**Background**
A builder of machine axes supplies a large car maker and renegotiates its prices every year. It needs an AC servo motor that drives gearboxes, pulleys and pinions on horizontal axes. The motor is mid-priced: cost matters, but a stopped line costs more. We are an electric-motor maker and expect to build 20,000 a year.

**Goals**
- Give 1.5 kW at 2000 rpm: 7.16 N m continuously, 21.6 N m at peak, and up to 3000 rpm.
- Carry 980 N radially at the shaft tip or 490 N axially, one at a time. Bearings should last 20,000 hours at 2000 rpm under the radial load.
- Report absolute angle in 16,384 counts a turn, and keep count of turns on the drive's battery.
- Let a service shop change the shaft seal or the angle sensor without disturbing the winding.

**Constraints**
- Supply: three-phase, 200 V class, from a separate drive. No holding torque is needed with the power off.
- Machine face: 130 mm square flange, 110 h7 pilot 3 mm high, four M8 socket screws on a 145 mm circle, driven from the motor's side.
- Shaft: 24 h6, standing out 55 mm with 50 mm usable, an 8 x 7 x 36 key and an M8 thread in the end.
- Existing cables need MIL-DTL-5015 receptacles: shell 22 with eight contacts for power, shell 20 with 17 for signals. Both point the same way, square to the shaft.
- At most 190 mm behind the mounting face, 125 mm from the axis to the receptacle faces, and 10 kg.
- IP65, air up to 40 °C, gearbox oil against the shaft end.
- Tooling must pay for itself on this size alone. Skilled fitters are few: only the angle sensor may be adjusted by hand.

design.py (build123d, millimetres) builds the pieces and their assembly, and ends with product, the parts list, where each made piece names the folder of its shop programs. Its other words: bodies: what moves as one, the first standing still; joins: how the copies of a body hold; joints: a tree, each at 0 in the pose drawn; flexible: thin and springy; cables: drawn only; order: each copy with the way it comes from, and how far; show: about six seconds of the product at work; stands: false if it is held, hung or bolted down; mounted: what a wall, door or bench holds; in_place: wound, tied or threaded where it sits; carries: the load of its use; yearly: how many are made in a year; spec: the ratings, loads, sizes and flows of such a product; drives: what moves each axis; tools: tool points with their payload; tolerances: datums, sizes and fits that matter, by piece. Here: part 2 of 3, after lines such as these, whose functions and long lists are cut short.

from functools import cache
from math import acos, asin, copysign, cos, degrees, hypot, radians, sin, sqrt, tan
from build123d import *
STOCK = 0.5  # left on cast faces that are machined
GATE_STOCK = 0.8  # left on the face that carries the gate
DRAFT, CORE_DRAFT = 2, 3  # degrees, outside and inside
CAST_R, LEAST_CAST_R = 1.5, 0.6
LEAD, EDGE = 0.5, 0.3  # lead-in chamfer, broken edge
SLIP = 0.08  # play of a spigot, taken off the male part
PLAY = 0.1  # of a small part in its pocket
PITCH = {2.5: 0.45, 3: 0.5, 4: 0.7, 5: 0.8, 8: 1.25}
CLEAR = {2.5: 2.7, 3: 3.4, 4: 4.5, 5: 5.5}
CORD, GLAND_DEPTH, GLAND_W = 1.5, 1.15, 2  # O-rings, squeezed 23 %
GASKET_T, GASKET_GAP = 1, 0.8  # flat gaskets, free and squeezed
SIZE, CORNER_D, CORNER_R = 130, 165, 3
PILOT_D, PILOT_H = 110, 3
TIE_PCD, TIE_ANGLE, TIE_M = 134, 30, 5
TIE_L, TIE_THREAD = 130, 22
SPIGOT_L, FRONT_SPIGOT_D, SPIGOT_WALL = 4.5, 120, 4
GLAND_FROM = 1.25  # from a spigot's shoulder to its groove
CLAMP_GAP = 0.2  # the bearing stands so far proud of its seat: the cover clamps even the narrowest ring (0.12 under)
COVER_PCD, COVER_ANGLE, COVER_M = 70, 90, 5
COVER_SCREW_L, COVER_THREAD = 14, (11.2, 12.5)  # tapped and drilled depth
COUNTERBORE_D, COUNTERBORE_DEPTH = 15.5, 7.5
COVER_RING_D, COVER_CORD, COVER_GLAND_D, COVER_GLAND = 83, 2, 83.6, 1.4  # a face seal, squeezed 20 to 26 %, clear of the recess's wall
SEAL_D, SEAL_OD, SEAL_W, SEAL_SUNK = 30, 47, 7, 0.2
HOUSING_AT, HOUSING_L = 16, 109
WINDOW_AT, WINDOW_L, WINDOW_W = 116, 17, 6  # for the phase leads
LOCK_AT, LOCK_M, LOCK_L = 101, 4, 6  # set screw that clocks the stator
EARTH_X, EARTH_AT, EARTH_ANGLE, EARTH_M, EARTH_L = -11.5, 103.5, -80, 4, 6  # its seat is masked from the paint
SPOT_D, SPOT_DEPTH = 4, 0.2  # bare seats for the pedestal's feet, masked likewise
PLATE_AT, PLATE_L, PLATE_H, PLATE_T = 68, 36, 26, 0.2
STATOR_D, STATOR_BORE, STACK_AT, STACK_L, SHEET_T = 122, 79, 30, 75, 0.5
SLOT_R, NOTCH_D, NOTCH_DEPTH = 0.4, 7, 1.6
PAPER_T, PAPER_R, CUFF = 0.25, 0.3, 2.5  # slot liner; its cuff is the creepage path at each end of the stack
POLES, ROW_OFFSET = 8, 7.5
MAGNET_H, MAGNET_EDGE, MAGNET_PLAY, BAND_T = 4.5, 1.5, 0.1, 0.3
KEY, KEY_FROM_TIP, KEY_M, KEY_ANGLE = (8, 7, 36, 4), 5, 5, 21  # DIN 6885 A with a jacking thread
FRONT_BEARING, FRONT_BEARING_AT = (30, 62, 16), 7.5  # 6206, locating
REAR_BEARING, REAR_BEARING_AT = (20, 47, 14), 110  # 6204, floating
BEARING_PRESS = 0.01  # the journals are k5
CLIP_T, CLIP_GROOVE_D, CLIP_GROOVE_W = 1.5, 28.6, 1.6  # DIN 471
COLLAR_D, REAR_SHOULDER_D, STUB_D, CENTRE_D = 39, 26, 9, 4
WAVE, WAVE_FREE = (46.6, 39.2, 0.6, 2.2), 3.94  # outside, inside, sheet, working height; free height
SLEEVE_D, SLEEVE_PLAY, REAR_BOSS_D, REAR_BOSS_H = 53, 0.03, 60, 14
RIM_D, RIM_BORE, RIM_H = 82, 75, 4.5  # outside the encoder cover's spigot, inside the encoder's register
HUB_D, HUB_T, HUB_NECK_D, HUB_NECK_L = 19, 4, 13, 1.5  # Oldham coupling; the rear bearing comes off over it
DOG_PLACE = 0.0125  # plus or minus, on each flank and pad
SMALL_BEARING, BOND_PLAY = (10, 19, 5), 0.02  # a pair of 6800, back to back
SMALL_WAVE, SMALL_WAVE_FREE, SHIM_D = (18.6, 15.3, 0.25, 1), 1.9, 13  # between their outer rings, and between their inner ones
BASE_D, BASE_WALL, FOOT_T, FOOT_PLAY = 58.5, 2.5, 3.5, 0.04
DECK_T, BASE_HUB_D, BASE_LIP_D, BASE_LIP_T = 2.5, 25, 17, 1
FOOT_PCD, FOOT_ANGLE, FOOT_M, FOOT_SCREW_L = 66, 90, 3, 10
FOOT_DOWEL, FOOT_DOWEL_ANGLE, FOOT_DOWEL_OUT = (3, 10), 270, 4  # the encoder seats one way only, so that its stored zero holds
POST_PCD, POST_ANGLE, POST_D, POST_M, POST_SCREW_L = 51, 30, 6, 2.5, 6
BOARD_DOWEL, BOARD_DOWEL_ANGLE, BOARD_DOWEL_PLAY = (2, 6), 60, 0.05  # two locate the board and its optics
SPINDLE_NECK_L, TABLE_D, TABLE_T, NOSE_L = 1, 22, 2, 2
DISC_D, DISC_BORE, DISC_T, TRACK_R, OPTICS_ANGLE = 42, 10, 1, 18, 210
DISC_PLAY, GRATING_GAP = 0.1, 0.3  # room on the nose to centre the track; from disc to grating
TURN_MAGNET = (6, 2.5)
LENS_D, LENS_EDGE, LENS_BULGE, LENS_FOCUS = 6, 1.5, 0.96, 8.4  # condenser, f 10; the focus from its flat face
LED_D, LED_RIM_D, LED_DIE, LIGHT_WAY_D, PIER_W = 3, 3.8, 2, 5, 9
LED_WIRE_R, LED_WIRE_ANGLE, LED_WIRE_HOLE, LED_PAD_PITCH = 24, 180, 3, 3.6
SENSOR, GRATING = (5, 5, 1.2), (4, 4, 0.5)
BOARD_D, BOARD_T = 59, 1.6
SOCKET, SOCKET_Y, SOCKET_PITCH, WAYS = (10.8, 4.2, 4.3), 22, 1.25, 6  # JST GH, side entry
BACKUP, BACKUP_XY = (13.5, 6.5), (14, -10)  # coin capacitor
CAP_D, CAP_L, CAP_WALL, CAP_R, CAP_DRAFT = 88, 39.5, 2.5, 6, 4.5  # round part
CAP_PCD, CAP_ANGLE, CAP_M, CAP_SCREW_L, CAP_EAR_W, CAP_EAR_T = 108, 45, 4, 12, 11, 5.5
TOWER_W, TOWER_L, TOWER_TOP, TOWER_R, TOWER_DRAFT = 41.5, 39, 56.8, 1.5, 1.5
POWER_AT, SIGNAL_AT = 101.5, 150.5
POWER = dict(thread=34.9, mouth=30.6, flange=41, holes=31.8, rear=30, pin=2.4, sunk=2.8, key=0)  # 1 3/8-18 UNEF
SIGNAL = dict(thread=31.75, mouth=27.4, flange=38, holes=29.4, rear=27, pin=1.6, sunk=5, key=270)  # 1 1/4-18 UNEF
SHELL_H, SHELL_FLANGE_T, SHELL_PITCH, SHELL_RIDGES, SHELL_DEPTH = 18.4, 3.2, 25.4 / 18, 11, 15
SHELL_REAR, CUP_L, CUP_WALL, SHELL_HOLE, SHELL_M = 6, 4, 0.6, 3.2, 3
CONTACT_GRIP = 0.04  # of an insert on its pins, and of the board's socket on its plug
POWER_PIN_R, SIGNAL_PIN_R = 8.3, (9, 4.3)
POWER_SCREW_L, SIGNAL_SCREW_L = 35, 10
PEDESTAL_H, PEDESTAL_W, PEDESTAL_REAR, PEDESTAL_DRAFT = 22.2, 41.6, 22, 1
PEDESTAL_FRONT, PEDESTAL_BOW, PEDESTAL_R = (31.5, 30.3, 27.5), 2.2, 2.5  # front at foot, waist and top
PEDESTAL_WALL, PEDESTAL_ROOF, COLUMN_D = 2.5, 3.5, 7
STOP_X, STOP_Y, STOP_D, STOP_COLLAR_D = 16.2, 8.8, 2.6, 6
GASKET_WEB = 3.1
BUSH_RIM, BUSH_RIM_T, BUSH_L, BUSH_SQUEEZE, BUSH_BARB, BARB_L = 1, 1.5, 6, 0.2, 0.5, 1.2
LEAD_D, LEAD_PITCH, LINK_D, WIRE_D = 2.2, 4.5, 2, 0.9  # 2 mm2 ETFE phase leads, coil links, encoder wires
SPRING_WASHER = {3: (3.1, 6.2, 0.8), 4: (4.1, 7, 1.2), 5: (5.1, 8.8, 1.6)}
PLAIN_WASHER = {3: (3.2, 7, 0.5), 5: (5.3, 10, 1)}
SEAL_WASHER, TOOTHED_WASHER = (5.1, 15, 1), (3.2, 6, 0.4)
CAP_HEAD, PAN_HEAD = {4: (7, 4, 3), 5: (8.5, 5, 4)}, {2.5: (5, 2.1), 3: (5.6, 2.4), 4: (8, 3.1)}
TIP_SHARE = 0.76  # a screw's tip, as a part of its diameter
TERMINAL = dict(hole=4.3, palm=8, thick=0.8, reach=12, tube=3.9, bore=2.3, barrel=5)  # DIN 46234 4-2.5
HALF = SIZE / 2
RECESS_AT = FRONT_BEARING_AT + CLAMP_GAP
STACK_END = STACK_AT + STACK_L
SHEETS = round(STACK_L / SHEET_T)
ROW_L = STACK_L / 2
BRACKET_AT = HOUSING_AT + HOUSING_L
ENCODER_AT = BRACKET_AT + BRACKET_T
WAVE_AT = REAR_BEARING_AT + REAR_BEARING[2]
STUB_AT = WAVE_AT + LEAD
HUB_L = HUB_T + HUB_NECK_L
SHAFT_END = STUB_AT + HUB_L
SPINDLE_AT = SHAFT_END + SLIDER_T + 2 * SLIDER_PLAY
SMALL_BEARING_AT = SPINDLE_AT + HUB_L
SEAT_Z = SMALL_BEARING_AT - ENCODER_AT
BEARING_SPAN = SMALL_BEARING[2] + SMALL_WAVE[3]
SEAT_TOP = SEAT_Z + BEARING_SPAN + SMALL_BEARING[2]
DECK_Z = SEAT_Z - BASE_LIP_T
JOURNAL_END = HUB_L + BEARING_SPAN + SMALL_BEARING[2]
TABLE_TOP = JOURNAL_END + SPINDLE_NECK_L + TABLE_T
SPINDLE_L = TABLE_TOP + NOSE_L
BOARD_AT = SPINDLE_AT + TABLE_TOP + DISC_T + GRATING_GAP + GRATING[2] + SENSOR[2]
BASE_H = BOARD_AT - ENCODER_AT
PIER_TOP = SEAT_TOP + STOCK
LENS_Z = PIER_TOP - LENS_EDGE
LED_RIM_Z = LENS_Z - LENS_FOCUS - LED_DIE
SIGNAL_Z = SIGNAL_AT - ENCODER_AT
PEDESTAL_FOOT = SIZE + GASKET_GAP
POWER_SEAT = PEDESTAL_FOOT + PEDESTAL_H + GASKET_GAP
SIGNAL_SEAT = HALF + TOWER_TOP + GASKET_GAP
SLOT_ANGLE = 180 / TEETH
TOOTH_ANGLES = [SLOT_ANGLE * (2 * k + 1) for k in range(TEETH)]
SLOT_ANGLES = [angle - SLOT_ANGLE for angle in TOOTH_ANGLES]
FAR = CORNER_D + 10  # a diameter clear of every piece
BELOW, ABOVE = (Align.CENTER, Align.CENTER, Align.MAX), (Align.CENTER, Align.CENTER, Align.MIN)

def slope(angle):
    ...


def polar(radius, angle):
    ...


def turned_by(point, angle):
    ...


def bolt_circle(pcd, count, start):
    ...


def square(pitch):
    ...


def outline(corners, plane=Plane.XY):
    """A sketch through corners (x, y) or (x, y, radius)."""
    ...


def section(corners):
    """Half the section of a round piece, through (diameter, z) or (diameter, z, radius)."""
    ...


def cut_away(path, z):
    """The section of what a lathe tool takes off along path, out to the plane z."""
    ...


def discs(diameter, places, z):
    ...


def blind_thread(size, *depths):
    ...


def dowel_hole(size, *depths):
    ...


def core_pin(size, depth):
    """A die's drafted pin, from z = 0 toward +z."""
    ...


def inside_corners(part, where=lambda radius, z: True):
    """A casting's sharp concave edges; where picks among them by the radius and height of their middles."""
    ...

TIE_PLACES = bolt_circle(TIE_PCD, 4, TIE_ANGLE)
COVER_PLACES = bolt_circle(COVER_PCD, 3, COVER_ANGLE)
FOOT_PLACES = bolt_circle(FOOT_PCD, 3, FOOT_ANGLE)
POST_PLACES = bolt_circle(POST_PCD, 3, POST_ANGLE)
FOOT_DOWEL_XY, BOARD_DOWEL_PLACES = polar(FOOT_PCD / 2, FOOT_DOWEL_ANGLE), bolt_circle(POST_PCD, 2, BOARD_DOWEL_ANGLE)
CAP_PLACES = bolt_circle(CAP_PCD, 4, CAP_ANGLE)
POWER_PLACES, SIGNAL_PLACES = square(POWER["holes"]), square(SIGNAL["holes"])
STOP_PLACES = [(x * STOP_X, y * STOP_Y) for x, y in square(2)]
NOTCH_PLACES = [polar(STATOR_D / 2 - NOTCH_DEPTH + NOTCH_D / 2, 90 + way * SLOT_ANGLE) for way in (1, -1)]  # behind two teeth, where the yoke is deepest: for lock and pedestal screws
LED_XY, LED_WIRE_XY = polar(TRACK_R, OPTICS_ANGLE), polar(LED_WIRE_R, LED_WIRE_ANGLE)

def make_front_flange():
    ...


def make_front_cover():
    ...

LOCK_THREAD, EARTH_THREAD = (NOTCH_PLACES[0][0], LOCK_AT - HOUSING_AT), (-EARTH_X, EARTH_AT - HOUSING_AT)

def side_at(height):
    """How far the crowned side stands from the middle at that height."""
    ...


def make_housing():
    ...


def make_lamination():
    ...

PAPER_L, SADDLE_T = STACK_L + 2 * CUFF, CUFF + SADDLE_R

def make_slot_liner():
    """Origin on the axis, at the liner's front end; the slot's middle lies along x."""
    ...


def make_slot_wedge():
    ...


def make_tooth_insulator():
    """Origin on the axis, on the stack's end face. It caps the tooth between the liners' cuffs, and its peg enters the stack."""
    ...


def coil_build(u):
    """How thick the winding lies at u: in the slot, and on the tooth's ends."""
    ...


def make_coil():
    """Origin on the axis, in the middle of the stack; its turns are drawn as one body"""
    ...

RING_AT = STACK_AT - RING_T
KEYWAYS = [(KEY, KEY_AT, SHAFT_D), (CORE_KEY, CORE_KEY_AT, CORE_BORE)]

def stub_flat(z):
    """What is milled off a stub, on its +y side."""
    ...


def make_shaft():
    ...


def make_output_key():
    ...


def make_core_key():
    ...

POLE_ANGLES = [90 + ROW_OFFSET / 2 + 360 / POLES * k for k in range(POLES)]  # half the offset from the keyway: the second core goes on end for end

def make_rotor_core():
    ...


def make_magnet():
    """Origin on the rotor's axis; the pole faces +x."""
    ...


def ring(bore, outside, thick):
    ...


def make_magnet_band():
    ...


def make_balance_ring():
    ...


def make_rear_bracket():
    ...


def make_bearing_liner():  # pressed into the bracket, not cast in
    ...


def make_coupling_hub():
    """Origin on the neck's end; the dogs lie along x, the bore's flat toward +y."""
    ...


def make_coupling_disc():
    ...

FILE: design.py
# origin on the foot of the encoder base
FOOT_D = RIM_BORE - FOOT_PLAY  # its rim is the pilot, and enters the bracket before the dogs reach the coupling disc
BASE_FOOT = [(FOOT_D + 4, FOOT_T + 1), (FOOT_D, FOOT_T + 1), (FOOT_D, LEAD), (FOOT_D - 2 * LEAD, 0), (BASE_D - 2 * BASE_WALL - 4, 0)]
BASE_TOP = [(BASE_D + 2, BASE_H), (POST_PCD - POST_D - 2, BASE_H)]
BASE_SEAT_D = SMALL_BEARING[1] + BOND_PLAY
BASE_BORE = [(BASE_HUB_D + 2, SEAT_TOP), (BASE_SEAT_D + 2 * EDGE, SEAT_TOP), (BASE_SEAT_D, SEAT_TOP - EDGE), (BASE_SEAT_D, SEAT_Z), (BASE_LIP_D, SEAT_Z), (BASE_LIP_D, DECK_Z - 1), (BASE_LIP_D - 3, DECK_Z - 1)]
LIGHT_WAY_Z = DECK_Z + DECK_T + 1
POST_THREAD, BOARD_DOWEL_HOLE = (5.5, 7), (5.4, 6.2)  # tapped or reamed, and drilled depth


@cache
def base_casting():
    face, top, deck, nose = -GATE_STOCK, BASE_H + STOCK, DECK_Z + DECK_T, SEAT_TOP + STOCK
    inner, bore, lip = BASE_D - 2 * BASE_WALL, SMALL_BEARING[1] - 2 * STOCK, BASE_LIP_D - 2 * STOCK
    with BuildPart() as casting:
        revolve(section([(FOOT_D + 2 * STOCK + EDGE, face), (FOOT_D + 2 * STOCK, FOOT_T), (BASE_D + 1.2, FOOT_T, LEAD), (BASE_D, top), (inner, top), (inner - 1.2, deck, 1), (BASE_HUB_D + 0.8, deck, 1), (BASE_HUB_D, nose),
                         (bore, nose), (bore - 0.8, SEAT_Z + STOCK), (lip, SEAT_Z + STOCK), (lip - EDGE, DECK_Z), (inner - 1.2, DECK_Z, CAST_R), (inner, face)]), Axis.Z)
        extrude(discs(POST_D + 1, POST_PLACES + BOARD_DOWEL_PLACES, deck - 1), top - deck + 1, taper=DRAFT)
        # the pier that carries LED and lens, tied to the hub
        with BuildSketch(Plane.XY.offset(deck - 1)):
            with Locations(LED_XY):
                Circle(PIER_W / 2 + EDGE)
                Rectangle(TRACK_R - BASE_HUB_D / 2 + 1.5, PIER_W - 1, rotation=OPTICS_ANGLE, align=(Align.MAX, Align.CENTER))
        extrude(amount=PIER_TOP - deck + 1, taper=DRAFT)
        fillet(inside_corners(casting.part), LEAST_CAST_R)
        with Locations(Location((*LED_XY, PIER_TOP), (180, 0, 0))):
            add(core_pin(LIGHT_WAY_D - EDGE, PIER_TOP - LIGHT_WAY_Z - STOCK), mode=Mode.SUBTRACT)
    return casting.part


@cache
def make_encoder_base():
    with BuildPart() as base:
        add(base_casting())
        revolve(cut_away(BASE_FOOT, -BASE_H), Axis.Z, mode=Mode.SUBTRACT)
        for path in (BASE_TOP, BASE_BORE):
            revolve(cut_away(path, 2 * BASE_H), Axis.Z, mode=Mode.SUBTRACT)
        with Locations(*FOOT_PLACES):
            Hole(CLEAR[FOOT_M] / 2)
        with Locations(*[(x, y, BASE_H) for x, y in POST_PLACES]):
            add(blind_thread(POST_M, *POST_THREAD), mode=Mode.SUBTRACT)
        with Locations(*[(x, y, BASE_H) for x, y in BOARD_DOWEL_PLACES]):
            add(dowel_hole(BOARD_DOWEL[0], *BOARD_DOWEL_HOLE), mode=Mode.SUBTRACT)
        with Locations(Location((*FOOT_DOWEL_XY, 0), (180, 0, 0))):
            CounterSinkHole((FOOT_DOWEL[0] + PLAY) / 2, FOOT_DOWEL[0] / 2 + LEAD, counter_sink_angle=90)
        with Locations((*LED_XY, PIER_TOP)):
            CounterBoreHole(LIGHT_WAY_D / 2, (LENS_D + PLAY) / 2, LENS_EDGE, PIER_TOP - LIGHT_WAY_Z)
        with Locations(Location((*LED_XY, DECK_Z), (180, 0, 0))):
            CounterBoreHole((LED_D + PLAY) / 2, (LED_RIM_D + 2 * PLAY) / 2, LED_RIM_Z + 1 - DECK_Z)
        with Locations(LED_WIRE_XY):
            Hole(LED_WIRE_HOLE / 2)
    return base.part


# origin on the spindle's front end
JOURNAL_D = SMALL_BEARING[0] + BEARING_PRESS
SPINDLE_FRONT = [(STUB_D - SLIP - 2 * EDGE, 0), (STUB_D - SLIP, EDGE), (STUB_D - SLIP, HUB_L), (JOURNAL_D, HUB_L + LEAD), (JOURNAL_D, JOURNAL_END), (HUB_NECK_D - LEAD, JOURNAL_END), (HUB_NECK_D - LEAD, TABLE_TOP - TABLE_T), (TABLE_D, TABLE_TOP - TABLE_T)]
SPINDLE_REAR = [(DISC_BORE - DISC_PLAY - 2 * EDGE, SPINDLE_L), (DISC_BORE - DISC_PLAY, SPINDLE_L - EDGE), (DISC_BORE - DISC_PLAY, TABLE_TOP), (TABLE_D, TABLE_TOP)]
MAGNET_SEAT_D = TURN_MAGNET[0] + PLAY


@cache
def make_encoder_spindle():
    with BuildPart() as spindle:
        revolve(section([(0, 0), *SPINDLE_FRONT, *SPINDLE_REAR[::-1], (0, SPINDLE_L)]), Axis.Z)
        extrude(stub_flat(0), HUB_L + LEAD, mode=Mode.SUBTRACT)
        with Locations((0, 0, SPINDLE_L)):
            Hole(MAGNET_SEAT_D / 2, TURN_MAGNET[1])
    return spindle.part


@cache
def make_encoder_board():
    with BuildPart() as board:
        Cylinder(BOARD_D / 2, BOARD_T, align=ABOVE)
        with Locations(*POST_PLACES):
            Hole(CLEAR[POST_M] / 2)
        with Locations(*BOARD_DOWEL_PLACES):
            Hole((BOARD_DOWEL[0] + BOARD_DOWEL_PLAY) / 2)
    return board.part


# ================================================================ encoder cover: origin on its mouth
CAP_FACE = [(FAR, 0), (RIM_D - 4, 0)]
CAP_BORE = [(RIM_D + 2 * LEAD, 0), (RIM_D, 2 * LEAD), (RIM_D, RIM_H + 1), (RIM_D - 4, RIM_H + 3)]
TOWER_HOLE, TOWER_BOSS_D = (35, 29), 6
TOWER_THREADS = [(x, SIGNAL_Z + z) for x, z in SIGNAL_PLACES]
TOWER_THREAD = (7, 8.5)  # tapped and drilled depth
TOWER_PLANE = Plane((0, TOWER_TOP, 0), x_dir=(1, 0, 0), z_dir=(0, 1, 0))


def cap_room():
    mouth, deep = RIM_D - 2 * STOCK, CAP_L - CAP_WALL
    return section([(0, -GATE_STOCK), (mouth, -GATE_STOCK), (mouth - 2 * deep * slope(CAP_DRAFT), deep, CAP_R - CAP_WALL), (0, deep)])


def tower_core():
    """What the die's slide forms: the way for the receptacle and its wires."""
    with BuildPart() as core:
        with BuildSketch(TOWER_PLANE.offset(STOCK).shift_origin((0, TOWER_TOP + STOCK, SIGNAL_Z))):
            Rectangle(*TOWER_HOLE)
            with Locations(*[(x + copysign(TOWER_BOSS_D / 2, x), y + copysign(TOWER_BOSS_D / 2, y)) for x, y in SIGNAL_PLACES]):
                RectangleRounded(2 * TOWER_BOSS_D, 2 * TOWER_BOSS_D, TOWER_BOSS_D / 2 - LEAD, mode=Mode.SUBTRACT)
        extrude(amount=-TOWER_TOP / 2, taper=TOWER_DRAFT)
    return core.part


@cache
def cap_casting():
    face = -GATE_STOCK
    taper, lean = (CAP_L - face) * slope(CAP_DRAFT), (TOWER_L - face) * slope(TOWER_DRAFT)
    with BuildPart() as casting:
        revolve(section([(0, face), (CAP_D, face), (CAP_D - 2 * taper, CAP_L, CAP_R), (0, CAP_L)]), Axis.Z)
        with BuildSketch(Plane.XY.offset(face)):
            with PolarLocations(CAP_PCD / 2 - CAP_EAR_W / 2, 4, CAP_ANGLE):
                SlotOverall(2 * CAP_EAR_W, CAP_EAR_W)
        extrude(amount=CAP_EAR_T - face, taper=DRAFT)
        tower = [(TOWER_W / 2, face), (TOWER_W / 2 - lean, TOWER_L, TOWER_R), (lean - TOWER_W / 2, TOWER_L, TOWER_R), (-TOWER_W / 2, face)]
        extrude(outline(tower, Plane.XZ.offset(-TOWER_TOP - STOCK)), 0.7 * TOWER_TOP, dir=(0, -1, 0))
        fillet(inside_corners(casting.part, lambda radius, z: z < CAP_L - CAP_R), CAST_R)
        revolve(cap_room(), Axis.Z, mode=Mode.SUBTRACT)
        add(tower_core(), mode=Mode.SUBTRACT)
    return casting.part


@cache
def make_encoder_cover():
    with BuildPart() as cover:
        add(cap_casting())
        for path in (CAP_FACE, CAP_BORE):
            revolve(cut_away(path, -CAP_L), Axis.Z, mode=Mode.SUBTRACT)
        split(bisect_by=TOWER_PLANE, keep=Keep.BOTTOM)
        with Locations(*CAP_PLACES):
            Hole(CLEAR[CAP_M] / 2)
        with Locations(*[TOWER_PLANE.location * Pos(x, -z) for x, z in TOWER_THREADS]):
            add(blind_thread(SHELL_M, *TOWER_THREAD), mode=Mode.SUBTRACT)
    return cover.part


# ================================================================ pedestal: origin on its foot, under the receptacle's middle; z up, the front at -y
ROOF_HOLE_D = POWER["rear"] + 1


def pedestal_outline(z, inset=0.0):
    """At height z: straight sides and back, and a bowed front that leans back more toward the top."""
    foot, waist, top = PEDESTAL_FRONT
    t, lean = z / PEDESTAL_H, z * slope(PEDESTAL_DRAFT) + inset
    front = foot + (4 * waist - 3 * foot - top) * t + (2 * foot + 2 * top - 4 * waist) * t * t - inset
    side, rear = PEDESTAL_W / 2 - lean, PEDESTAL_REAR - lean
    with BuildSketch(Plane.XY.offset(z)) as sketch:
        with BuildLine():
            Polyline((side, PEDESTAL_BOW - front), (side, rear), (-side, rear), (-side, PEDESTAL_BOW - front))
            ThreePointArc((-side, PEDESTAL_BOW - front), (0, -front), (side, PEDESTAL_BOW - front))
        make_face()
        fillet(sketch.vertices(), max(PEDESTAL_R - inset, 1))
    return sketch.sketch


def pedestal_room(z):
    """The hollow at height z, with a column on the side walls for each screw and a rib for each foot."""
    grow = z * slope(DRAFT)
    with BuildSketch(Plane.XY.offset(z)) as sketch:
        add(Pos(0, 0, -z) * pedestal_outline(z, PEDESTAL_WALL + z * slope(1)))
        for x, y in POWER_PLACES:
            with Locations((x + copysign(COLUMN_D / 2, x), y + max(copysign(COLUMN_D / 2, y), 0))):
                RectangleRounded(2 * (COLUMN_D + grow), (1 + (y > 0)) * COLUMN_D + 2 * grow, COLUMN_D / 2 - 1 + grow, mode=Mode.SUBTRACT)
        rib = STOP_D / 2 + LEAD
        with Locations(*[(x + copysign(2 * rib, x), y + copysign(2 * rib, y)) for x, y in STOP_PLACES]):
            RectangleRounded(6 * rib + 2 * grow, 6 * rib + 2 * grow, rib + grow, mode=Mode.SUBTRACT)
    return sketch.sketch


@cache
def pedestal_casting():
    foot, top, roof = 0, PEDESTAL_H, PEDESTAL_H - PEDESTAL_ROOF
    with BuildPart() as casting:
        loft([pedestal_outline(z) for z in (foot, top / 2, top)])
        fillet(casting.edges().group_by(Axis.Z)[-1], 0.8)
        loft([pedestal_room(z) for z in (foot, roof / 2, roof)], mode=Mode.SUBTRACT)
        extrude(discs(ROOF_HOLE_D + LEAD, [(0, 0)], top), -PEDESTAL_ROOF - 1, taper=CORE_DRAFT, mode=Mode.SUBTRACT)
        fillet(inside_corners(casting.part), LEAST_CAST_R)
        extrude(discs(STOP_D, STOP_PLACES, foot), -GASKET_GAP - SPOT_DEPTH, taper=CORE_DRAFT)
        extrude(discs(STOP_COLLAR_D, POWER_PLACES, top), GASKET_GAP, taper=CORE_DRAFT)
    return casting.part


@cache
def make_pedestal():
    with BuildPart() as pedestal:
        add(pedestal_casting())
        with Locations(*POWER_PLACES):
            Hole(CLEAR[SHELL_M] / 2)
    return pedestal.part


@cache
def pedestal_gasket_outline():
    with BuildSketch() as sketch:
        add(pedestal_outline(0))
        add(pedestal_outline(0, GASKET_WEB), mode=Mode.SUBTRACT)
        for x, y in POWER_PLACES:
            with Locations((x, y)):
                RectangleRounded(PEDESTAL_W - POWER["holes"], SHELL_HOLE + 2 * GASKET_WEB, GASKET_WEB)
        with Locations(*POWER_PLACES):
            Circle(SHELL_HOLE / 2, mode=Mode.SUBTRACT)
    return sketch.sketch


@cache
def make_pedestal_gasket():
    with BuildPart() as gasket:
        extrude(pedestal_gasket_outline(), GASKET_T)
    return gasket.part


def power_gasket_corners():
    """The receptacle's flange, with its corners notched round the pedestal's collars, which locate it."""
    side, notch = POWER["flange"] / 2, STOP_COLLAR_D / 2 + PLAY
    end = POWER["holes"] / 2 - notch
    return [turned_by(corner, angle) for angle in range(0, 360, 90) for corner in ((side, -end, 1), (side, end, 1), (end, end, notch))]


@cache
def make_power_gasket():
    with BuildPart() as gasket:
        extrude(outline(power_gasket_corners()), GASKET_T)
        Hole(ROOF_HOLE_D / 2)
    return gasket.part


LEAD_PLACES = [(k * LEAD_PITCH, 0) for k in (-1, 0, 1)]


@cache
def make_lead_bush():
    """Origin under its rim, on the housing's top."""
    with BuildPart() as bush:
        with BuildSketch():
            SlotOverall(WINDOW_L + 2 * BUSH_RIM, WINDOW_W + 2 * BUSH_RIM)
        extrude(amount=BUSH_RIM_T)
        with BuildSketch():
            SlotOverall(WINDOW_L + BUSH_SQUEEZE, WINDOW_W + BUSH_SQUEEZE)
        extrude(amount=-BUSH_L)
        with BuildSketch(Plane.XY.offset(BARB_L - BUSH_L)):
            SlotOverall(WINDOW_L + 2 * BUSH_BARB, WINDOW_W + 2 * BUSH_BARB)
        extrude(amount=-BARB_L)
        chamfer(bush.edges().group_by(Axis.Z)[0], BUSH_BARB + EDGE)
        with Locations(*LEAD_PLACES):
            Hole(LEAD_D / 2 + EDGE)
    return bush.part


# ================================================================ bought parts
def receptacle(size):
    """Shell and insert, origin under the flange; the coupling thread is drawn as rings"""
    crest, mouth, top = size["thread"], size["mouth"], SHELL_FLANGE_T + SHELL_H
    root, start = crest - 1.1 * SHELL_PITCH, top - 1.5
    ridges = [(d, start - (k + part) * SHELL_PITCH) for k in range(SHELL_RIDGES) for d, part in ((root, 0.1), (crest, 0.45), (crest, 0.55), (root, 0.9))]
    with BuildPart() as shell:
        with BuildSketch():
            RectangleRounded(size["flange"], size["flange"], SHELL_FLANGE_T)
            with Locations(*square(size["holes"])):
                Circle(SHELL_HOLE / 2, mode=Mode.SUBTRACT)
        extrude(amount=SHELL_FLANGE_T)
        revolve(section([(0, top - SHELL_DEPTH), (mouth, top - SHELL_DEPTH), (mouth, top), (root - 2 * LEAD, top), (root, top - 2 * LEAD), *ridges, (root, 0), (size["rear"], 0), (size["rear"], -SHELL_REAR), (0, -SHELL_REAR)]), Axis.Z)
        with Locations((0, 0, top - 1)), PolarLocations(mouth / 2, 1, size["key"]):
            Box(2.6, 2.2, SHELL_DEPTH - 1, align=BELOW)  # polarising key
        with Locations(*(POWER_PINS if size is POWER else SIGNAL_PINS)):
            Hole((size["pin"] - CONTACT_GRIP) / 2)
    return shell.part


def contact(size):
    """A pin with its solder cup; origin as the shell's."""
    pin, cup, tip, end = size["pin"], size["pin"] + 2 * CUP_WALL, SHELL_FLANGE_T + SHELL_H - size["sunk"], -SHELL_REAR - CUP_L
    with BuildPart() as part:
        revolve(section([(0, tip), (pin, tip, pin / 2 - 0.1), (pin, -SHELL_REAR), (cup, -SHELL_REAR), (cup, end), (0, end)]), Axis.Z)
    return part.part


def shell_gasket(size):
    with BuildPart() as gasket:
        with BuildSketch():
            RectangleRounded(size["flange"], size["flange"], SHELL_FLANGE_T)
            Circle(size["rear"] / 2 + LEAD, mode=Mode.SUBTRACT)
            with Locations(*square(size["holes"])):
                Circle(SHELL_HOLE / 2, mode=Mode.SUBTRACT)
        extrude(amount=GASKET_T)
    return gasket.part


POWER_PINS = [*bolt_circle(2 * POWER_PIN_R, 7, 180), (0, 0)]
SIGNAL_PINS = [*bolt_circle(2 * SIGNAL_PIN_R[0], 11, 90), *bolt_circle(2 * SIGNAL_PIN_R[1], 6, 0)]


def ball_track(bore, outside):
    """Radius of the ball circle and of a ball."""
    return (bore + outside) / 4, 0.15 * (outside - bore)


def inner_ring(bore, outside, wide):
    track, ball = ball_track(bore, outside)
    with BuildPart() as part:
        Cylinder(bore / 2 + 0.16 * (outside - bore), wide, align=ABOVE)
        Hole(bore / 2)
        chamfer(part.edges().filter_by(GeomType.CIRCLE).group_by(SortBy.RADIUS)[0], EDGE)
        with Locations((0, 0, wide / 2)):
            Torus(track, ball + SLIP, mode=Mode.SUBTRACT)
    return part.part


def outer_ring(bore, outside, wide):
    """With its seals, which lie a little below the faces, and its row of balls, drawn as one ring"""
    inner, land = bore + 0.32 * (outside - bore) + 0.2, outside - 0.3 * (outside - bore)
    with BuildPart() as part:
        revolve(section([(inner, EDGE), (land, EDGE), (land, 0), (outside, 0, LEAD), (outside, wide, LEAD), (land, wide), (land, wide - EDGE), (inner, wide - EDGE)]), Axis.Z)
        with Locations((0, 0, wide / 2)):
            Torus(*ball_track(bore, outside))
    return part.part


def make_shaft_seal():
    """Origin on the open side, which faces the driven machine's oil."""
    lip, rim, back = SEAL_D + 7.5, SEAL_OD - 4, SEAL_W - 2
    with BuildPart() as seal:
        revolve(section([(SEAL_OD - 1, 0), (SEAL_OD, LEAD), (SEAL_OD, SEAL_W), (SEAL_D + 3, SEAL_W), (SEAL_D + 2.8, back), (SEAL_D, 1.5), (SEAL_D + 1, EDGE), (lip, EDGE, LEAD), (lip - 1.5, back), (rim, back), (rim, 0)]), Axis.Z)
        with Locations((0, 0, 2.4)):
            Torus(lip / 2 - 0.1, 0.7)  # garter spring
    return seal.part


def o_ring(outside, cord=CORD):
    with BuildPart() as part:
        Torus((outside - cord) / 2, cord / 2)
    return part.part


def make_circlip():
    inner, band, lug, gap, wide = CLIP_GROOVE_D / 2, 3.5, 5, 4.2, 4
    with BuildPart() as clip:
        with BuildSketch():
            with Locations((0, 0.2 * band)):
                Circle(inner + 0.8 * band)
            with Locations((0, -inner / 2)):
                Rectangle(gap + 2 * wide, inner + lug, align=(Align.CENTER, Align.MAX))
            Circle(inner + lug, mode=Mode.INTERSECT)
            Circle(inner, mode=Mode.SUBTRACT)
            Rectangle(gap, 2 * inner, align=(Align.CENTER, Align.MAX), mode=Mode.SUBTRACT)
            with Locations(*[(way * (gap + wide) / 2, -inner - lug / 2) for way in (1, -1)]):
                Circle(1, mode=Mode.SUBTRACT)
        extrude(amount=CLIP_T)
    return clip.part


def wave_washer(outside, inside, sheet, high):
    """Drawn a little into the two faces on which it presses."""
    rise = (high + EDGE - sheet) / 2
    rims = [Edge.make_spline([(*polar(d / 2, a), rise + rise * cos(radians(3 * a))) for a in range(0, 360, 10)], periodic=True) for d in (inside, outside)]
    with BuildPart() as washer:
        extrude(Face.make_surface_from_curves(*rims), amount=sheet, dir=(0, 0, 1))
    return washer.part


def spring_washer(size):
    bore, outside, thick = SPRING_WASHER[size]
    with BuildPart() as washer:
        add(ring(bore, outside, thick))
        with Locations(Location((outside / 2, 0, thick / 2), (30, 0, 0))):
            Box(outside / 2, EDGE, 4 * thick, mode=Mode.SUBTRACT)
    return washer.part


def make_toothed_washer():
    """Its twisted teeth are drawn flat"""
    with BuildPart() as washer:
        add(ring(*TOOTHED_WASHER))
        with PolarLocations(TOOTHED_WASHER[1] / 2, 9):
            Box(1.4, LEAD, 2, mode=Mode.SUBTRACT)
    return washer.part


def dowel(size, length):
    with BuildPart() as pin:
        Cylinder(size / 2, length, align=ABOVE)
        chamfer(pin.edges().filter_by(GeomType.CIRCLE), size / 10)
    return pin.part


def shank(size, length):
    return [(size, 0), (size, 0.12 * size - length), (TIP_SHARE * size, -length), (0, -length)]


def cap_screw(size, length):
    head, high, key = CAP_HEAD[size]
    with BuildPart() as screw:
        revolve(section([(0, high), (0.9 * head, high), (head, 0.9 * high), (head, 0), *shank(size, length)]), Axis.Z)
        with BuildSketch(Plane.XY.offset(high)):
            RegularPolygon(key / 2, 6, major_radius=False)
        extrude(amount=-0.55 * high, mode=Mode.SUBTRACT)
    return screw.part


def pan_screw(size, length):
    head, high = PAN_HEAD[size]
    with BuildPart() as screw:
        revolve(section([(0, high), (head, high, 0.55 * high), (head, 0), *shank(size, length)]), Axis.Z)
        with BuildSketch(Plane.XY.offset(high)):
            Rectangle(size, size / 4)
            Rectangle(size / 4, size)
        extrude(amount=-0.6 * high, mode=Mode.SUBTRACT)
    return screw.part


def make_lock_screw():
    with BuildPart() as screw:
        revolve(section([(0, 0), *shank(LOCK_M, LOCK_L)]), Axis.Z)
        with BuildSketch():
            RegularPolygon(LOCK_M / 4, 6, major_radius=False)
        extrude(amount=-LOCK_M / 2, mode=Mode.SUBTRACT)
    return screw.part


def make_earth_terminal():
    hole, palm, thick, reach, tube, bore, barrel = TERMINAL.values()
    with BuildPart() as lug:
        with BuildSketch():
            Circle(palm / 2)
            Rectangle(reach - barrel + 1, tube, align=(Align.MIN, Align.CENTER))
            Circle(hole / 2, mode=Mode.SUBTRACT)
        extrude(amount=thick)
        with BuildSketch(Plane.YZ.offset(reach - barrel)):
            with Locations((0, tube / 2 + EDGE)):
                Circle(tube / 2)
                Circle(bore / 2, mode=Mode.SUBTRACT)
        extrude(amount=barrel)
    return lug.part


def make_rating_plate():
    """Origin on the motor's axis; it follows the crowned side."""
    edge = PLATE_H / 2
    with BuildPart() as plate:
        with BuildSketch(Plane.XY.offset(-PLATE_L / 2)):
            with BuildLine():
                for lift in (0, PLATE_T):
                    ThreePointArc((side_at(edge) + lift, -edge), (HALF + lift, 0), (side_at(edge) + lift, edge))
                for y in (edge, -edge):
                    Line((side_at(edge), y), (side_at(edge) + PLATE_T, y))
            make_face()
        extrude(amount=PLATE_L)
    return plate.part


def make_led():
    with BuildPart() as led:
        revolve(section([(0, 0), (LED_RIM_D, 0), (LED_RIM_D, 1), (LED_D, 1), (LED_D, 5.2, 1.4), (0, 5.2)]), Axis.Z)
        with GridLocations(2.5, 0, 2, 1):
            Box(0.5, 0.5, 4, align=BELOW)
    return led.part


def make_lens():
    """Origin on its flat face, which looks at the LED."""
    with BuildPart() as lens:
        with BuildSketch(Plane.XZ):
            with BuildLine():
                TangentArc((0, LENS_EDGE + LENS_BULGE), (LENS_D / 2, LENS_EDGE), tangent=(1, 0))
                Polyline((LENS_D / 2, LENS_EDGE), (LENS_D / 2, 0), (0, 0), (0, LENS_EDGE + LENS_BULGE))
            make_face()
        revolve(axis=Axis.Z)
    return lens.part


def block(size):
    with BuildPart() as part:
        Box(*size, align=ABOVE)
    return part.part


def pellet(diameter, high):
    with BuildPart() as part:
        Cylinder(diameter / 2, high, align=ABOVE)
        chamfer(part.edges().filter_by(GeomType.CIRCLE), 0.2)
    return part.part


PLUG = (SOCKET[0] - 2, 5.7, SOCKET[2] - 1.3)
PLUG_Y, PLUG_Z, PLUG_KEY = SOCKET_Y + 2.3, 0.6, (2, PLUG[1], 0.7)

def make_board_plug(width=PLUG[0]):
    with BuildPart() as plug:
        Box(width, *PLUG[1:], align=ABOVE)
        with Locations((0, 0, PLUG[2])):
            Box(*PLUG_KEY, align=ABOVE)  # latch, which is also its key
    return plug.part


def make_board_socket():
    with BuildPart() as socket:
        Box(*SOCKET, align=ABOVE)
        with Locations((0, PLUG_Y - SOCKET_Y, PLUG_Z)):
            add(make_board_plug(PLUG[0] - CONTACT_GRIP), mode=Mode.SUBTRACT)
    return socket.part


# ================================================================ places
AXIS = Plane((0, 0, HALF), x_dir=(-1, 0, 0), z_dir=(0, 1, 0)).location
END_FOR_END = Rot(0, 180, 0)  # y stays up
FACE_FRONT = Rot(180, 0, 0)  # x stays


def at(station, place=(0, 0), angle=0):
    return AXIS * Rot(0, 0, angle) * Pos(*place, station)


def on_rotor(station, angle=0):
    return at(station, angle=KEY_ANGLE + angle)


def in_keyway(size, station, seat):
    return on_rotor(station) * Plane((0, seat / 2 - size[3], 0), x_dir=(0, 0, 1), z_dir=(0, 1, 0)).location


def on_power(place=(0, 0), lift=0.0):
    return Pos(place[0], POWER_AT + place[1], POWER_SEAT + lift)


def on_signal(place=(0, 0), lift=0.0):
    return Pos(place[0], SIGNAL_AT + place[1], SIGNAL_SEAT + lift)


GASKET_SINK = (GASKET_T + GASKET_GAP) / 2
COVER_WASHER_AT = COUNTERBORE_DEPTH - PILOT_H - SEAL_WASHER[2]
TIE_HEAD_AT = ENCODER_AT + PLAIN_WASHER[TIE_M][2] + SPRING_WASHER[TIE_M][2]
SHELL_WASHER_TOP = SHELL_FLANGE_T + PLAIN_WASHER[SHELL_M][2]
SHELL_HEAD = SHELL_WASHER_TOP + SPRING_WASHER[SHELL_M][2]
POWER_WASHER_TOP = SHELL_FLANGE_T + TOOTHED_WASHER[2]
POWER_HEAD = POWER_WASHER_TOP + SPRING_WASHER[SHELL_M][2]
BOARD_TOP_AT = BOARD_AT + BOARD_T
LOCK_TIP = NOTCH_PLACES[0][1] - sqrt((NOTCH_D / 2) ** 2 - (TIP_SHARE * LOCK_M / 2) ** 2)
EARTH = Location((EARTH_X, EARTH_AT, SIZE), (0, 0, EARTH_ANGLE))

if __name__ == "__main__":
    lamination, insulator, coil, magnet = make_lamination(), make_tooth_insulator(), make_coil(), make_magnet()
    power_pin, signal_pin = contact(POWER), contact(SIGNAL)
    washer_3, spring_3, spring_4 = ring(*PLAIN_WASHER[3]), spring_washer(3), spring_washer(4)
    small_inner, small_outer = inner_ring(*SMALL_BEARING), outer_ring(*SMALL_BEARING)
    assembly = Compound(children=[
        at(HOUSING_AT) * make_housing(),  # Housing-1
        at(0) * make_front_flange(),  # Front flange-1
        at(FRONT_BEARING_AT) * make_front_cover(),  # Front cover-1
        at(SEAL_SUNK - PILOT_H) * make_shaft_seal(),  # Shaft seal-1
        *[at(COVER_WASHER_AT, place) * ring(*SEAL_WASHER) for place in COVER_PLACES],  # Sealing washer
        *[at(COVER_WASHER_AT, place) * FACE_FRONT * cap_screw(COVER_M, COVER_SCREW_L) for place in COVER_PLACES],  # Cover screw
        at(RECESS_AT - (COVER_GLAND + CLAMP_GAP) / 2) * o_ring(COVER_RING_D + 2 * COVER_CORD, COVER_CORD),  # Front cover O-ring-1
        at(HOUSING_AT + GLAND_FROM + GLAND_W / 2) * o_ring(FRONT_SPIGOT_D),  # Flange O-ring-1
        at(BRACKET_AT - GLAND_FROM - GLAND_W / 2) * o_ring(STATOR_D),  # Bracket O-ring-1
        at(ENCODER_AT + GLAND_FROM + GLAND_W / 2) * o_ring(RIM_D),  # Encoder cover O-ring-1
        Pos(0, PLATE_AT, 0) * at(0) * make_rating_plate(),  # Rating plate-1
        *[at(STACK_AT + k * SHEET_T) * lamination for k in range(SHEETS)],  # Lamination
        *[at(STACK_AT - CUFF, angle=angle) * make_slot_liner() for angle in SLOT_ANGLES],  # Slot liner
        *[at(STACK_AT - CUFF, angle=angle) * make_slot_wedge() for angle in SLOT_ANGLES],  # Slot wedge
        *[at(STACK_AT, angle=angle) * FACE_FRONT * insulator for angle in TOOTH_ANGLES],  # Tooth insulator
        *[at(STACK_END, angle=angle) * insulator for angle in TOOTH_ANGLES],  # Tooth insulator
        *[at(STACK_AT + ROW_L, angle=angle) * coil for angle in TOOTH_ANGLES],  # Coil
        Pos(-LOCK_THREAD[0], LOCK_AT, HALF + LOCK_TIP + LOCK_L) * make_lock_screw(),  # Stator lock screw-1
        on_rotor(0) * make_shaft(),  # Shaft-1
        in_keyway(*KEYWAYS[0]) * make_output_key(),  # Output key-1
        in_keyway(*KEYWAYS[1]) * make_core_key(),  # Core key-1
        on_rotor(STACK_AT) * make_rotor_core(),  # Rotor core-1
        on_rotor(STACK_END) * END_FOR_END * make_rotor_core(),  # Rotor core-2
        *[on_rotor(STACK_AT + MAGNET_PLAY, angle) * magnet for angle in POLE_ANGLES],  # Magnet
        *[on_rotor(STACK_AT + ROW_L + MAGNET_PLAY, angle - ROW_OFFSET) * magnet for angle in POLE_ANGLES],  # Magnet
        on_rotor(STACK_AT) * make_magnet_band(),  # Magnet band-1
        *[on_rotor(station) * make_balance_ring() for station in (RING_AT, STACK_END)],  # Balance ring
        at(FRONT_BEARING_AT) * inner_ring(*FRONT_BEARING),  # Front bearing inner-1
        at(FRONT_BEARING_AT) * outer_ring(*FRONT_BEARING),  # Front bearing outer-1
        on_rotor(FRONT_BEARING_AT - CLIP_T) * make_circlip(),  # Circlip-1
        at(REAR_BEARING_AT) * inner_ring(*REAR_BEARING),  # Rear bearing inner-1
        at(REAR_BEARING_AT) * outer_ring(*REAR_BEARING),  # Rear bearing outer-1
        at(WAVE_AT - EDGE / 2) * wave_washer(*WAVE),  # Wave washer-1
        at(BRACKET_AT) * make_rear_bracket(),  # Rear bracket-1
        at(BRACKET_AT - REAR_BOSS_H) * make_bearing_liner(),  # Bearing liner-1
        *[at(ENCODER_AT, place) * ring(*PLAIN_WASHER[TIE_M]) for place in TIE_PLACES],  # Washer M5
        *[at(ENCODER_AT + PLAIN_WASHER[TIE_M][2], place) * spring_washer(TIE_M) for place in TIE_PLACES],  # Spring washer M5
        *[at(TIE_HEAD_AT, place) * cap_screw(TIE_M, TIE_L) for place in TIE_PLACES],  # Tie bolt
        Pos(0, WINDOW_AT, SIZE) * make_lead_bush(),  # Lead bush-1
        EARTH * make_earth_terminal(),  # Earth terminal-1
        EARTH * Pos(0, 0, TERMINAL["thick"]) * spring_4,  # Spring washer M4-1
        EARTH * Pos(0, 0, TERMINAL["thick"] + SPRING_WASHER[EARTH_M][2]) * pan_screw(EARTH_M, EARTH_L),  # Earth screw-1
        Pos(0, POWER_AT, PEDESTAL_FOOT - GASKET_SINK) * make_pedestal_gasket(),  # Pedestal gasket-1
        Pos(0, POWER_AT, PEDESTAL_FOOT) * make_pedestal(),  # Pedestal-1
        on_power(lift=-GASKET_SINK) * make_power_gasket(),  # Power gasket-1
        on_power() * receptacle(POWER),  # Power receptacle-1
        *[on_power(place) * power_pin for place in POWER_PINS],  # Power contact
        *[on_power(place, SHELL_FLANGE_T) * make_toothed_washer() for place in POWER_PLACES],  # Toothed washer M3
        *[on_power(place, POWER_WASHER_TOP) * spring_3 for place in POWER_PLACES],  # Spring washer M3
        *[on_power(place, POWER_HEAD) * pan_screw(SHELL_M, POWER_SCREW_L) for place in POWER_PLACES],  # Pedestal screw
        on_rotor(STUB_AT) * make_coupling_hub(),  # Coupling hub-1
        on_rotor((SHAFT_END + SPINDLE_AT) / 2) * make_coupling_disc(),  # Coupling disc-1
        on_rotor(SMALL_BEARING_AT, 90) * FACE_FRONT * make_coupling_hub(),  # Coupling hub-2
        at(ENCODER_AT + FOOT_DOWEL_OUT - FOOT_DOWEL[1], FOOT_DOWEL_XY) * dowel(*FOOT_DOWEL),  # Encoder dowel-1
        at(ENCODER_AT) * make_encoder_base(),  # Encoder base-1
        *[at(BOARD_TOP_AT - BOARD_DOWEL[1], place) * dowel(*BOARD_DOWEL) for place in BOARD_DOWEL_PLACES],  # Board dowel
        *[at(SMALL_BEARING_AT + k * BEARING_SPAN) * small_inner for k in range(2)],  # Encoder bearing inner
        *[at(SMALL_BEARING_AT + k * BEARING_SPAN) * small_outer for k in range(2)],  # Encoder bearing outer
        at(SMALL_BEARING_AT + SMALL_BEARING[2]) * ring(SMALL_BEARING[0] + PLAY, SHIM_D, SMALL_WAVE[3]),  # Encoder shim-1
        at(SMALL_BEARING_AT + SMALL_BEARING[2] - EDGE / 2) * wave_washer(*SMALL_WAVE),  # Encoder wave washer-1
        on_rotor(SPINDLE_AT, -90) * make_encoder_spindle(),  # Encoder spindle-1
        on_rotor(SPINDLE_AT + TABLE_TOP) * ring(DISC_BORE, DISC_D, DISC_T),  # Code disc-1
        on_rotor(SPINDLE_AT + SPINDLE_L - TURN_MAGNET[1]) * pellet(*TURN_MAGNET),  # Turn magnet-1
        at(ENCODER_AT + LED_RIM_Z, (TRACK_R, 0), OPTICS_ANGLE) * make_led(),  # Encoder LED-1
        at(ENCODER_AT + LENS_Z, LED_XY) * make_lens(),  # Condenser lens-1
        at(BOARD_AT) * make_encoder_board(),  # Encoder board-1
        at(BOARD_AT - SENSOR[2], (TRACK_R, 0), OPTICS_ANGLE) * block(SENSOR),  # Photodiode chip-1
        at(BOARD_AT - SENSOR[2] - GRATING[2], (TRACK_R, 0), OPTICS_ANGLE) * block(GRATING),  # Fixed grating-1
        at(BOARD_TOP_AT, BACKUP_XY) * pellet(*BACKUP),  # Backup capacitor-1
        at(BOARD_TOP_AT, (0, SOCKET_Y)) * make_board_socket(),  # Board socket-1
        at(BOARD_TOP_AT + PLUG_Z, (0, PLUG_Y)) * make_board_plug(),  # Board plug-1
        *[at(BOARD_TOP_AT, place) * pan_screw(POST_M, POST_SCREW_L) for place in POST_PLACES],  # Board screw
        *[at(ENCODER_AT + FOOT_T, place) * spring_3 for place in FOOT_PLACES],  # Spring washer M3
        *[at(ENCODER_AT + FOOT_T + SPRING_WASHER[FOOT_M][2], place) * pan_screw(FOOT_M, FOOT_SCREW_L) for place in FOOT_PLACES],  # Encoder screw
        at(ENCODER_AT) * make_encoder_cover(),  # Encoder cover-1
        *[at(ENCODER_AT + CAP_EAR_T, place) * spring_4 for place in CAP_PLACES],  # Spring washer M4
        *[at(ENCODER_AT + CAP_EAR_T + SPRING_WASHER[CAP_M][2], place) * cap_screw(CAP_M, CAP_SCREW_L) for place in CAP_PLACES],  # Encoder cover screw
        on_signal(lift=-GASKET_SINK) * shell_gasket(SIGNAL),  # Signal gasket-1
        on_signal() * receptacle(SIGNAL),  # Signal receptacle-1
        *[on_signal(place) * signal_pin for place in SIGNAL_PINS],  # Signal contact
        *[on_signal(place, SHELL_FLANGE_T) * washer_3 for place in SIGNAL_PLACES],  # Washer M3
        *[on_signal(place, SHELL_WASHER_TOP) * spring_3 for place in SIGNAL_PLACES],  # Spring washer M3
        *[on_signal(place, SHELL_HEAD) * pan_screw(SHELL_M, SIGNAL_SCREW_L) for place in SIGNAL_PLACES],  # Receptacle screw
    ])


# ================================================================ wiring
def spot(place, station):
    return [-place[0], station, HALF + place[1]]


def heading(across, along=0.0):
    return list(Vector(-across[0], along, across[1]).normalized())


def wire(diameter, colour, *points):
    return {"d": diameter, "finish": f"{colour} plastic", "through": [["stator", list(point), list(way)] for point, way in points]}


UP, DOWN, FRONT, REAR, LEFT = [0, 0, 1], [0, 0, -1], [0, -1, 0], [0, 1, 0], [-1, 0, 0]
LINK_AT, LINK_TRACKS, LINK_RAMP, LINK_SPLIT = 119, (45, 48, 51), 14, 3  # one track a phase
PHASE_COLOURS = ("black", "white", "red")  # W, V, U


def coil_end(radius):
    """The station of a coil's rear end turn at that radius."""
    return STACK_END + SADDLE_T + coil_build(radius)[1]


def link(first, last, phase):
    """From the end of coil first round the rear of the winding to coil last."""
    start, end = SLOT_ANGLE * (2 * first + 1) + LINK_SPLIT, SLOT_ANGLE * (2 * last + 1) - LINK_SPLIT
    track, steps = LINK_TRACKS[phase], last - first - 1
    middle = [start + LINK_RAMP + (end - start - 2 * LINK_RAMP) * k / steps for k in range(steps + 1)] if steps else []
    rise = 1 if steps else 0.5
    return wire(LINK_D, PHASE_COLOURS[phase], (spot(polar(track, start), coil_end(track)), heading(polar(1, start + 90), rise)),
                *[(spot(polar(track, a), LINK_AT), heading(polar(1, a + 90))) for a in middle], (spot(polar(track, end), coil_end(track)), heading(polar(1, end + 90), -rise)))


LOOP_R, LOOP_AT = 7, 84.5  # slack in the pedestal's front, to lift the receptacle and solder it
LOOP_LOW = SIZE + BUSH_RIM_T


def loop_to(contact_place):
    """Along the housing's top, up and back, into the open side of that contact's cup."""
    x, y = contact_place
    return [([x, LOOP_AT, LOOP_LOW], FRONT), ([x, LOOP_AT - LOOP_R, LOOP_LOW + LOOP_R], UP), ([x, LOOP_AT, LOOP_LOW + 2 * LOOP_R], REAR),
            ([x, POWER_AT + y - POWER["pin"] / 2 - CUP_WALL, LOOP_LOW + 2 * LOOP_R], REAR)]


def across_arc(start, end, way):
    """The heading at one end of the arc from start to end, whose other end heads along way."""
    chord, way = (Vector(end) - Vector(start)).normalized(), Vector(way).normalized()
    return 2 * chord.dot(way) * chord - way


def phase_lead(phase):
    """From the start of the phase's first coil, through the bush, to its contact; the farthest first climbs over the insulators."""
    hole, angle, radius = LEAD_PLACES[2 - phase][0], TOOTH_ANGLES[1 + phase] - LINK_SPLIT, LINK_TRACKS[0 if phase else 1]
    start = spot(polar(radius, angle), coil_end(radius) + LEAD_D / 4)
    foot, top = spot((hole, HALF - BUSH_L), WINDOW_AT), spot((hole, HALF + BUSH_RIM_T), WINDOW_AT)
    way = [(foot, UP), (top, UP), ([-hole, WINDOW_AT - LOOP_R, LOOP_LOW + LOOP_R], FRONT), *loop_to(POWER_PINS[1 + phase])]
    for point in ([] if phase else [spot(polar(LINK_TRACKS[1], angle + 2 * SLOT_ANGLE), WINDOW_AT + LEAD)]) + [start]:
        way.insert(0, (point, across_arc(point, *way[0])))
    return wire(LEAD_D, PHASE_COLOURS[phase], *way)


EARTH_END = (EARTH * Pos(TERMINAL["reach"], 0, TERMINAL["tube"] / 2 + EDGE)).position
SIGNAL_WIRES = {"+5 V": (4, "red"), "0 V": (5, "black"), "battery": (15, "orange"), "data": (16, "blue"), "data inverted": (6, "white"), "shield": (7, "green")}  # by the plug's ways: contact, colour
TURN_R, TURN_PITCH, TURN_FROM, TURN_END_X = 31, 1.1, (125, 146), 7  # slack round the encoder, to unplug it with the cover off; angle and station
PLUG_AT = BOARD_TOP_AT + PLUG_Z + PLUG[2] / 2


def signal_wire(way, pin, colour):
    """From its contact, once round the encoder base, into the plug."""
    (x, y), radius, (first, station), steps = SIGNAL_PINS[pin], TURN_R + way * TURN_PITCH, TURN_FROM, 5
    sweep = 360 + degrees(acos(TURN_END_X / radius)) - first
    climb = (PLUG_AT - station) / (radians(sweep) * radius)
    turn = [(spot(polar(radius, first + sweep * k / steps), station + (PLUG_AT - station) * k / steps), heading(polar(1, first + sweep * k / steps + 90), climb * (k < steps))) for k in range(steps + 1)]
    mouth = spot((((WAYS - 1) / 2 - way) * SOCKET_PITCH, PLUG_Y + PLUG[1] / 2), PLUG_AT)
    return wire(WIRE_D, colour, ([x, SIGNAL_AT + y, SIGNAL_SEAT - SHELL_REAR - CUP_L], DOWN), *turn, (mouth, DOWN))


LED_LEAD_END, LED_BEND = ENCODER_AT + LED_RIM_Z - 4, 3


def led_wire(way):
    """From the LED's lead, along the deck's underside and up through it, past the code disc to its pad."""
    lead, hole = Vector(polar(TRACK_R + way * 1.25, OPTICS_ANGLE)), Vector(polar(LED_WIRE_R + way * 0.6, LED_WIRE_ANGLE))
    along, low = (hole - lead).normalized(), LED_LEAD_END - LED_BEND
    route = [(lead, LED_LEAD_END, FRONT), (lead + along * LED_BEND, low, heading(tuple(along))), (hole - along * LED_BEND, low, heading(tuple(along))), (hole, LED_LEAD_END, REAR),
             (hole, ENCODER_AT + LIGHT_WAY_Z, REAR), (turned_by((LED_WIRE_R, way * LED_PAD_PITCH / 2), LED_WIRE_ANGLE), BOARD_AT, REAR)]
    return wire(WIRE_D, "red" if way > 0 else "black", *[(spot(tuple(place), station), course) for place, station, course in route])


def copies(piece, first=1, last=None):
    return [f"{piece}-{k}" for k in range(first, (last or first) + 1)]


def put(names, way, travel):
    return {"put": [names] if isinstance(names, str) else names, "from": way, "travel": travel}


def tapped(size, start, end):
    return {"male": False, "d": size, "pitch": PITCH[size], "from": list(start), "to": list(end)}


def fit(diameter, z, size):
    return {"at": [0, 0, z], "d": diameter, "size": size}


def flanks(width, reach, z, angles):
    """Both faces of each dog, or of each pair of jaws."""
    return [{"at": list(turned_by((reach, way * width / 2, z), angle)), "place": DOG_PLACE} for angle in angles for way in (1, -1)]


KEY_WAY = heading(polar(1, 90 + KEY_ANGLE))
PAINT = "#2b2b2e paint"
POWER_NAME = "box-mount receptacle MIL-DTL-5015 shell 22, insert 22-23, 8 pins, 500 V 23 A, IP67"
SIGNAL_NAME = "box-mount receptacle MIL-DTL-5015 shell 20, insert 20-29, 17 pins, 13 A, IP67"
FRONT_BEARING_NAME = "sealed deep-groove ball bearing 6206-2RS C3, high-capacity ball set, 30 x 62 x 16, C 23.3 kN"
REAR_BEARING_NAME = "sealed deep-groove ball bearing 6204-2RS C3, 20 x 47 x 14, C 12.8 kN"
SMALL_BEARING_NAME = "shielded deep-groove ball bearing 6800-ZZ C3, 10 x 19 x 5"
SPIGOT_LANDS = (LEAD, SPIGOT_L - LEAD - EDGE)  # on either side of the O-ring

product = {
    "name": "AC servo motor 1.5 kW, 2000 rpm, 130 mm flange, with absolute encoder",
    "yearly": 20000,
    "pieces": {
        "Housing": {"folder": "housing", "material": "aluminium 6063-T6", "finish": PAINT},
        "Front flange": {"folder": "front_flange", "material": "aluminium A380", "finish": "bright aluminium"},
        "Front cover": {"folder": "front_cover", "material": "aluminium A380", "finish": "bright aluminium"},
        "Rear bracket": {"folder": "rear_bracket", "material": "aluminium A380", "finish": PAINT},
        "Bearing liner": {"folder": "bearing_liner", "material": "steel C45", "finish": "bright steel"},
        "Lamination": {"folder": "lamination", "material": "electrical steel M400-50A", "finish": "steel"},
        "Slot wedge": {"folder": "slot_wedge", "material": "PBT-GF30 V0", "finish": "#b9803c plastic"},
        "Tooth insulator": {"folder": "tooth_insulator", "material": "PBT-GF30 V0", "finish": "#e6dcc0 plastic"},
        "Shaft": {"folder": "shaft", "material": "steel C45", "finish": "bright steel"},
        "Rotor core": {"folder": "rotor_core", "material": "sintered steel", "finish": "steel"},
        "Balance ring": {"folder": "balance_ring", "material": "brass C260", "finish": "brass"},
        "Pedestal": {"folder": "pedestal", "material": "aluminium A380", "finish": PAINT},
        "Pedestal gasket": {"folder": "pedestal_gasket", "material": "rubber NBR", "finish": "black rubber"},
        "Power gasket": {"folder": "power_gasket", "material": "rubber NBR", "finish": "black rubber"},
        "Lead bush": {"folder": "lead_bush", "material": "rubber NBR", "finish": "black rubber"},
        "Coupling hub": {"folder": "coupling_hub", "material": "sintered steel", "finish": "steel"},
        "Coupling disc": {"folder": "coupling_disc", "material": "PPS-GF40", "finish": "#5a4630 plastic"},  # the sliding grade, with PTFE
        "Encoder base": {"folder": "encoder_base", "material": "aluminium A380", "finish": "aluminium"},
        "Encoder spindle": {"folder": "encoder_spindle", "material": "stainless steel 303", "finish": "stainless steel"},
        "Encoder board": {"folder": "encoder_board", "material": "FR4", "finish": "green"},
        "Encoder cover": {"folder": "encoder_cover", "material": "aluminium A380", "finish": PAINT},
        "Coil": {"bought": "enamelled copper winding wire 1.0 mm, class F, 21 turns of two in hand, varnished", "material": "copper", "finish": "copper", "grams": 60},
        "Slot liner": {"bought": "creased slot liner, aramid-polyester-aramid paper NMN 0.25, class F, 47 x 80", "material": "aramid paper", "finish": "#f3eedc plastic", "grams": 1},
        "Magnet": {"bought": "sintered NdFeB arc magnet N38SH, 25 x 37.3 x 4.5, nickel plated", "material": "neodymium magnet", "finish": "nickel", "grams": 25.7},
        "Magnet band": {"bought": "aramid yarn in epoxy, wound 0.3 thick", "material": "aramid cord", "finish": "#c9a93c plastic", "grams": 7.5},
        "Output key": {"bought": "parallel key DIN6885 A 8 x 7 x 36 with M5 jacking thread, steel C45", "material": "steel C45", "finish": "steel", "grams": 14, "threads": [tapped(KEY_M, (0, 0, KEY[1]), (0, 0, 0))]},
        "Core key": {"bought": "parallel key DIN6885 A 10 x 8 x 70, steel C45", "material": "steel C45", "finish": "bright steel", "grams": 42},
        "Front bearing inner": {"bought": FRONT_BEARING_NAME, "material": "bearing steel 100Cr6", "finish": "bright steel", "grams": 65},
        "Front bearing outer": {"bought": FRONT_BEARING_NAME, "material": "bearing steel 100Cr6", "finish": "bright steel", "grams": 135},
        "Rear bearing inner": {"bought": REAR_BEARING_NAME, "material": "bearing steel 100Cr6", "finish": "bright steel", "grams": 36},
        "Rear bearing outer": {"bought": REAR_BEARING_NAME, "material": "bearing steel 100Cr6", "finish": "bright steel", "grams": 70},
        "Encoder bearing inner": {"bought": SMALL_BEARING_NAME, "material": "bearing steel 100Cr6", "finish": "bright steel", "grams": 1.8},
        "Encoder bearing outer": {"bought": SMALL_BEARING_NAME, "material": "bearing steel 100Cr6", "finish": "bright steel", "grams": 3.5},
        "Circlip": {"bought": "shaft circlip DIN 471 30 x 1.5, groove 28.6 x 1.6", "material": "spring steel", "finish": "blackened spring steel", "grams": 3.2, "flexible": True},
        "Wave washer": {"bought": f"wave spring washer for bearing 6204, 46.6 x 39.2 x 0.6, free height {WAVE_FREE}, 90 N at {WAVE[3]}", "material": "spring steel", "finish": "bright steel", "grams": 2.3, "flexible": True},
        "Encoder wave washer": {"bought": f"wave spring washer for a 19 mm bearing, 18.6 x 15.3 x 0.25, free height {SMALL_WAVE_FREE}, 25 N at {SMALL_WAVE[3]}", "material": "spring steel", "finish": "bright steel", "grams": 0.17, "flexible": True},
        "Encoder shim": {"bought": "precision shim ring 10 x 13 x 1, steel", "material": "steel", "finish": "bright steel", "grams": 0.4},
        "Encoder dowel": {"bought": "ISO2338 {}x{}".format(*FOOT_DOWEL)},
        "Board dowel": {"bought": "ISO2338 {}x{}".format(*BOARD_DOWEL)},
        "Shaft seal": {"bought": "rotary shaft seal 30 x 47 x 7, type A, nbr", "material": "rubber NBR", "finish": "black rubber", "grams": 15},
        "Front cover O-ring": {"bought": f"ORING {COVER_RING_D}x{COVER_CORD}"},
        "Flange O-ring": {"bought": f"ORING {FRONT_SPIGOT_D - 2 * CORD:g}x{CORD}"},
        "Bracket O-ring": {"bought": f"ORING {STATOR_D - 2 * CORD:g}x{CORD}"},
        "Encoder cover O-ring": {"bought": f"ORING {RIM_D - 2 * CORD:g}x{CORD}"},
        "Rating plate": {"bought": "self-adhesive polyester label 36 x 26", "material": "PET", "finish": "#d8d8d8 plastic", "grams": 0.3},
        "Power receptacle": {"bought": POWER_NAME, "material": "aluminium shell with rubber insert", "finish": "#24221a paint", "grams": 42},
        "Power contact": {"bought": POWER_NAME, "material": "brass, silver plated", "finish": "silver", "grams": 1.2},
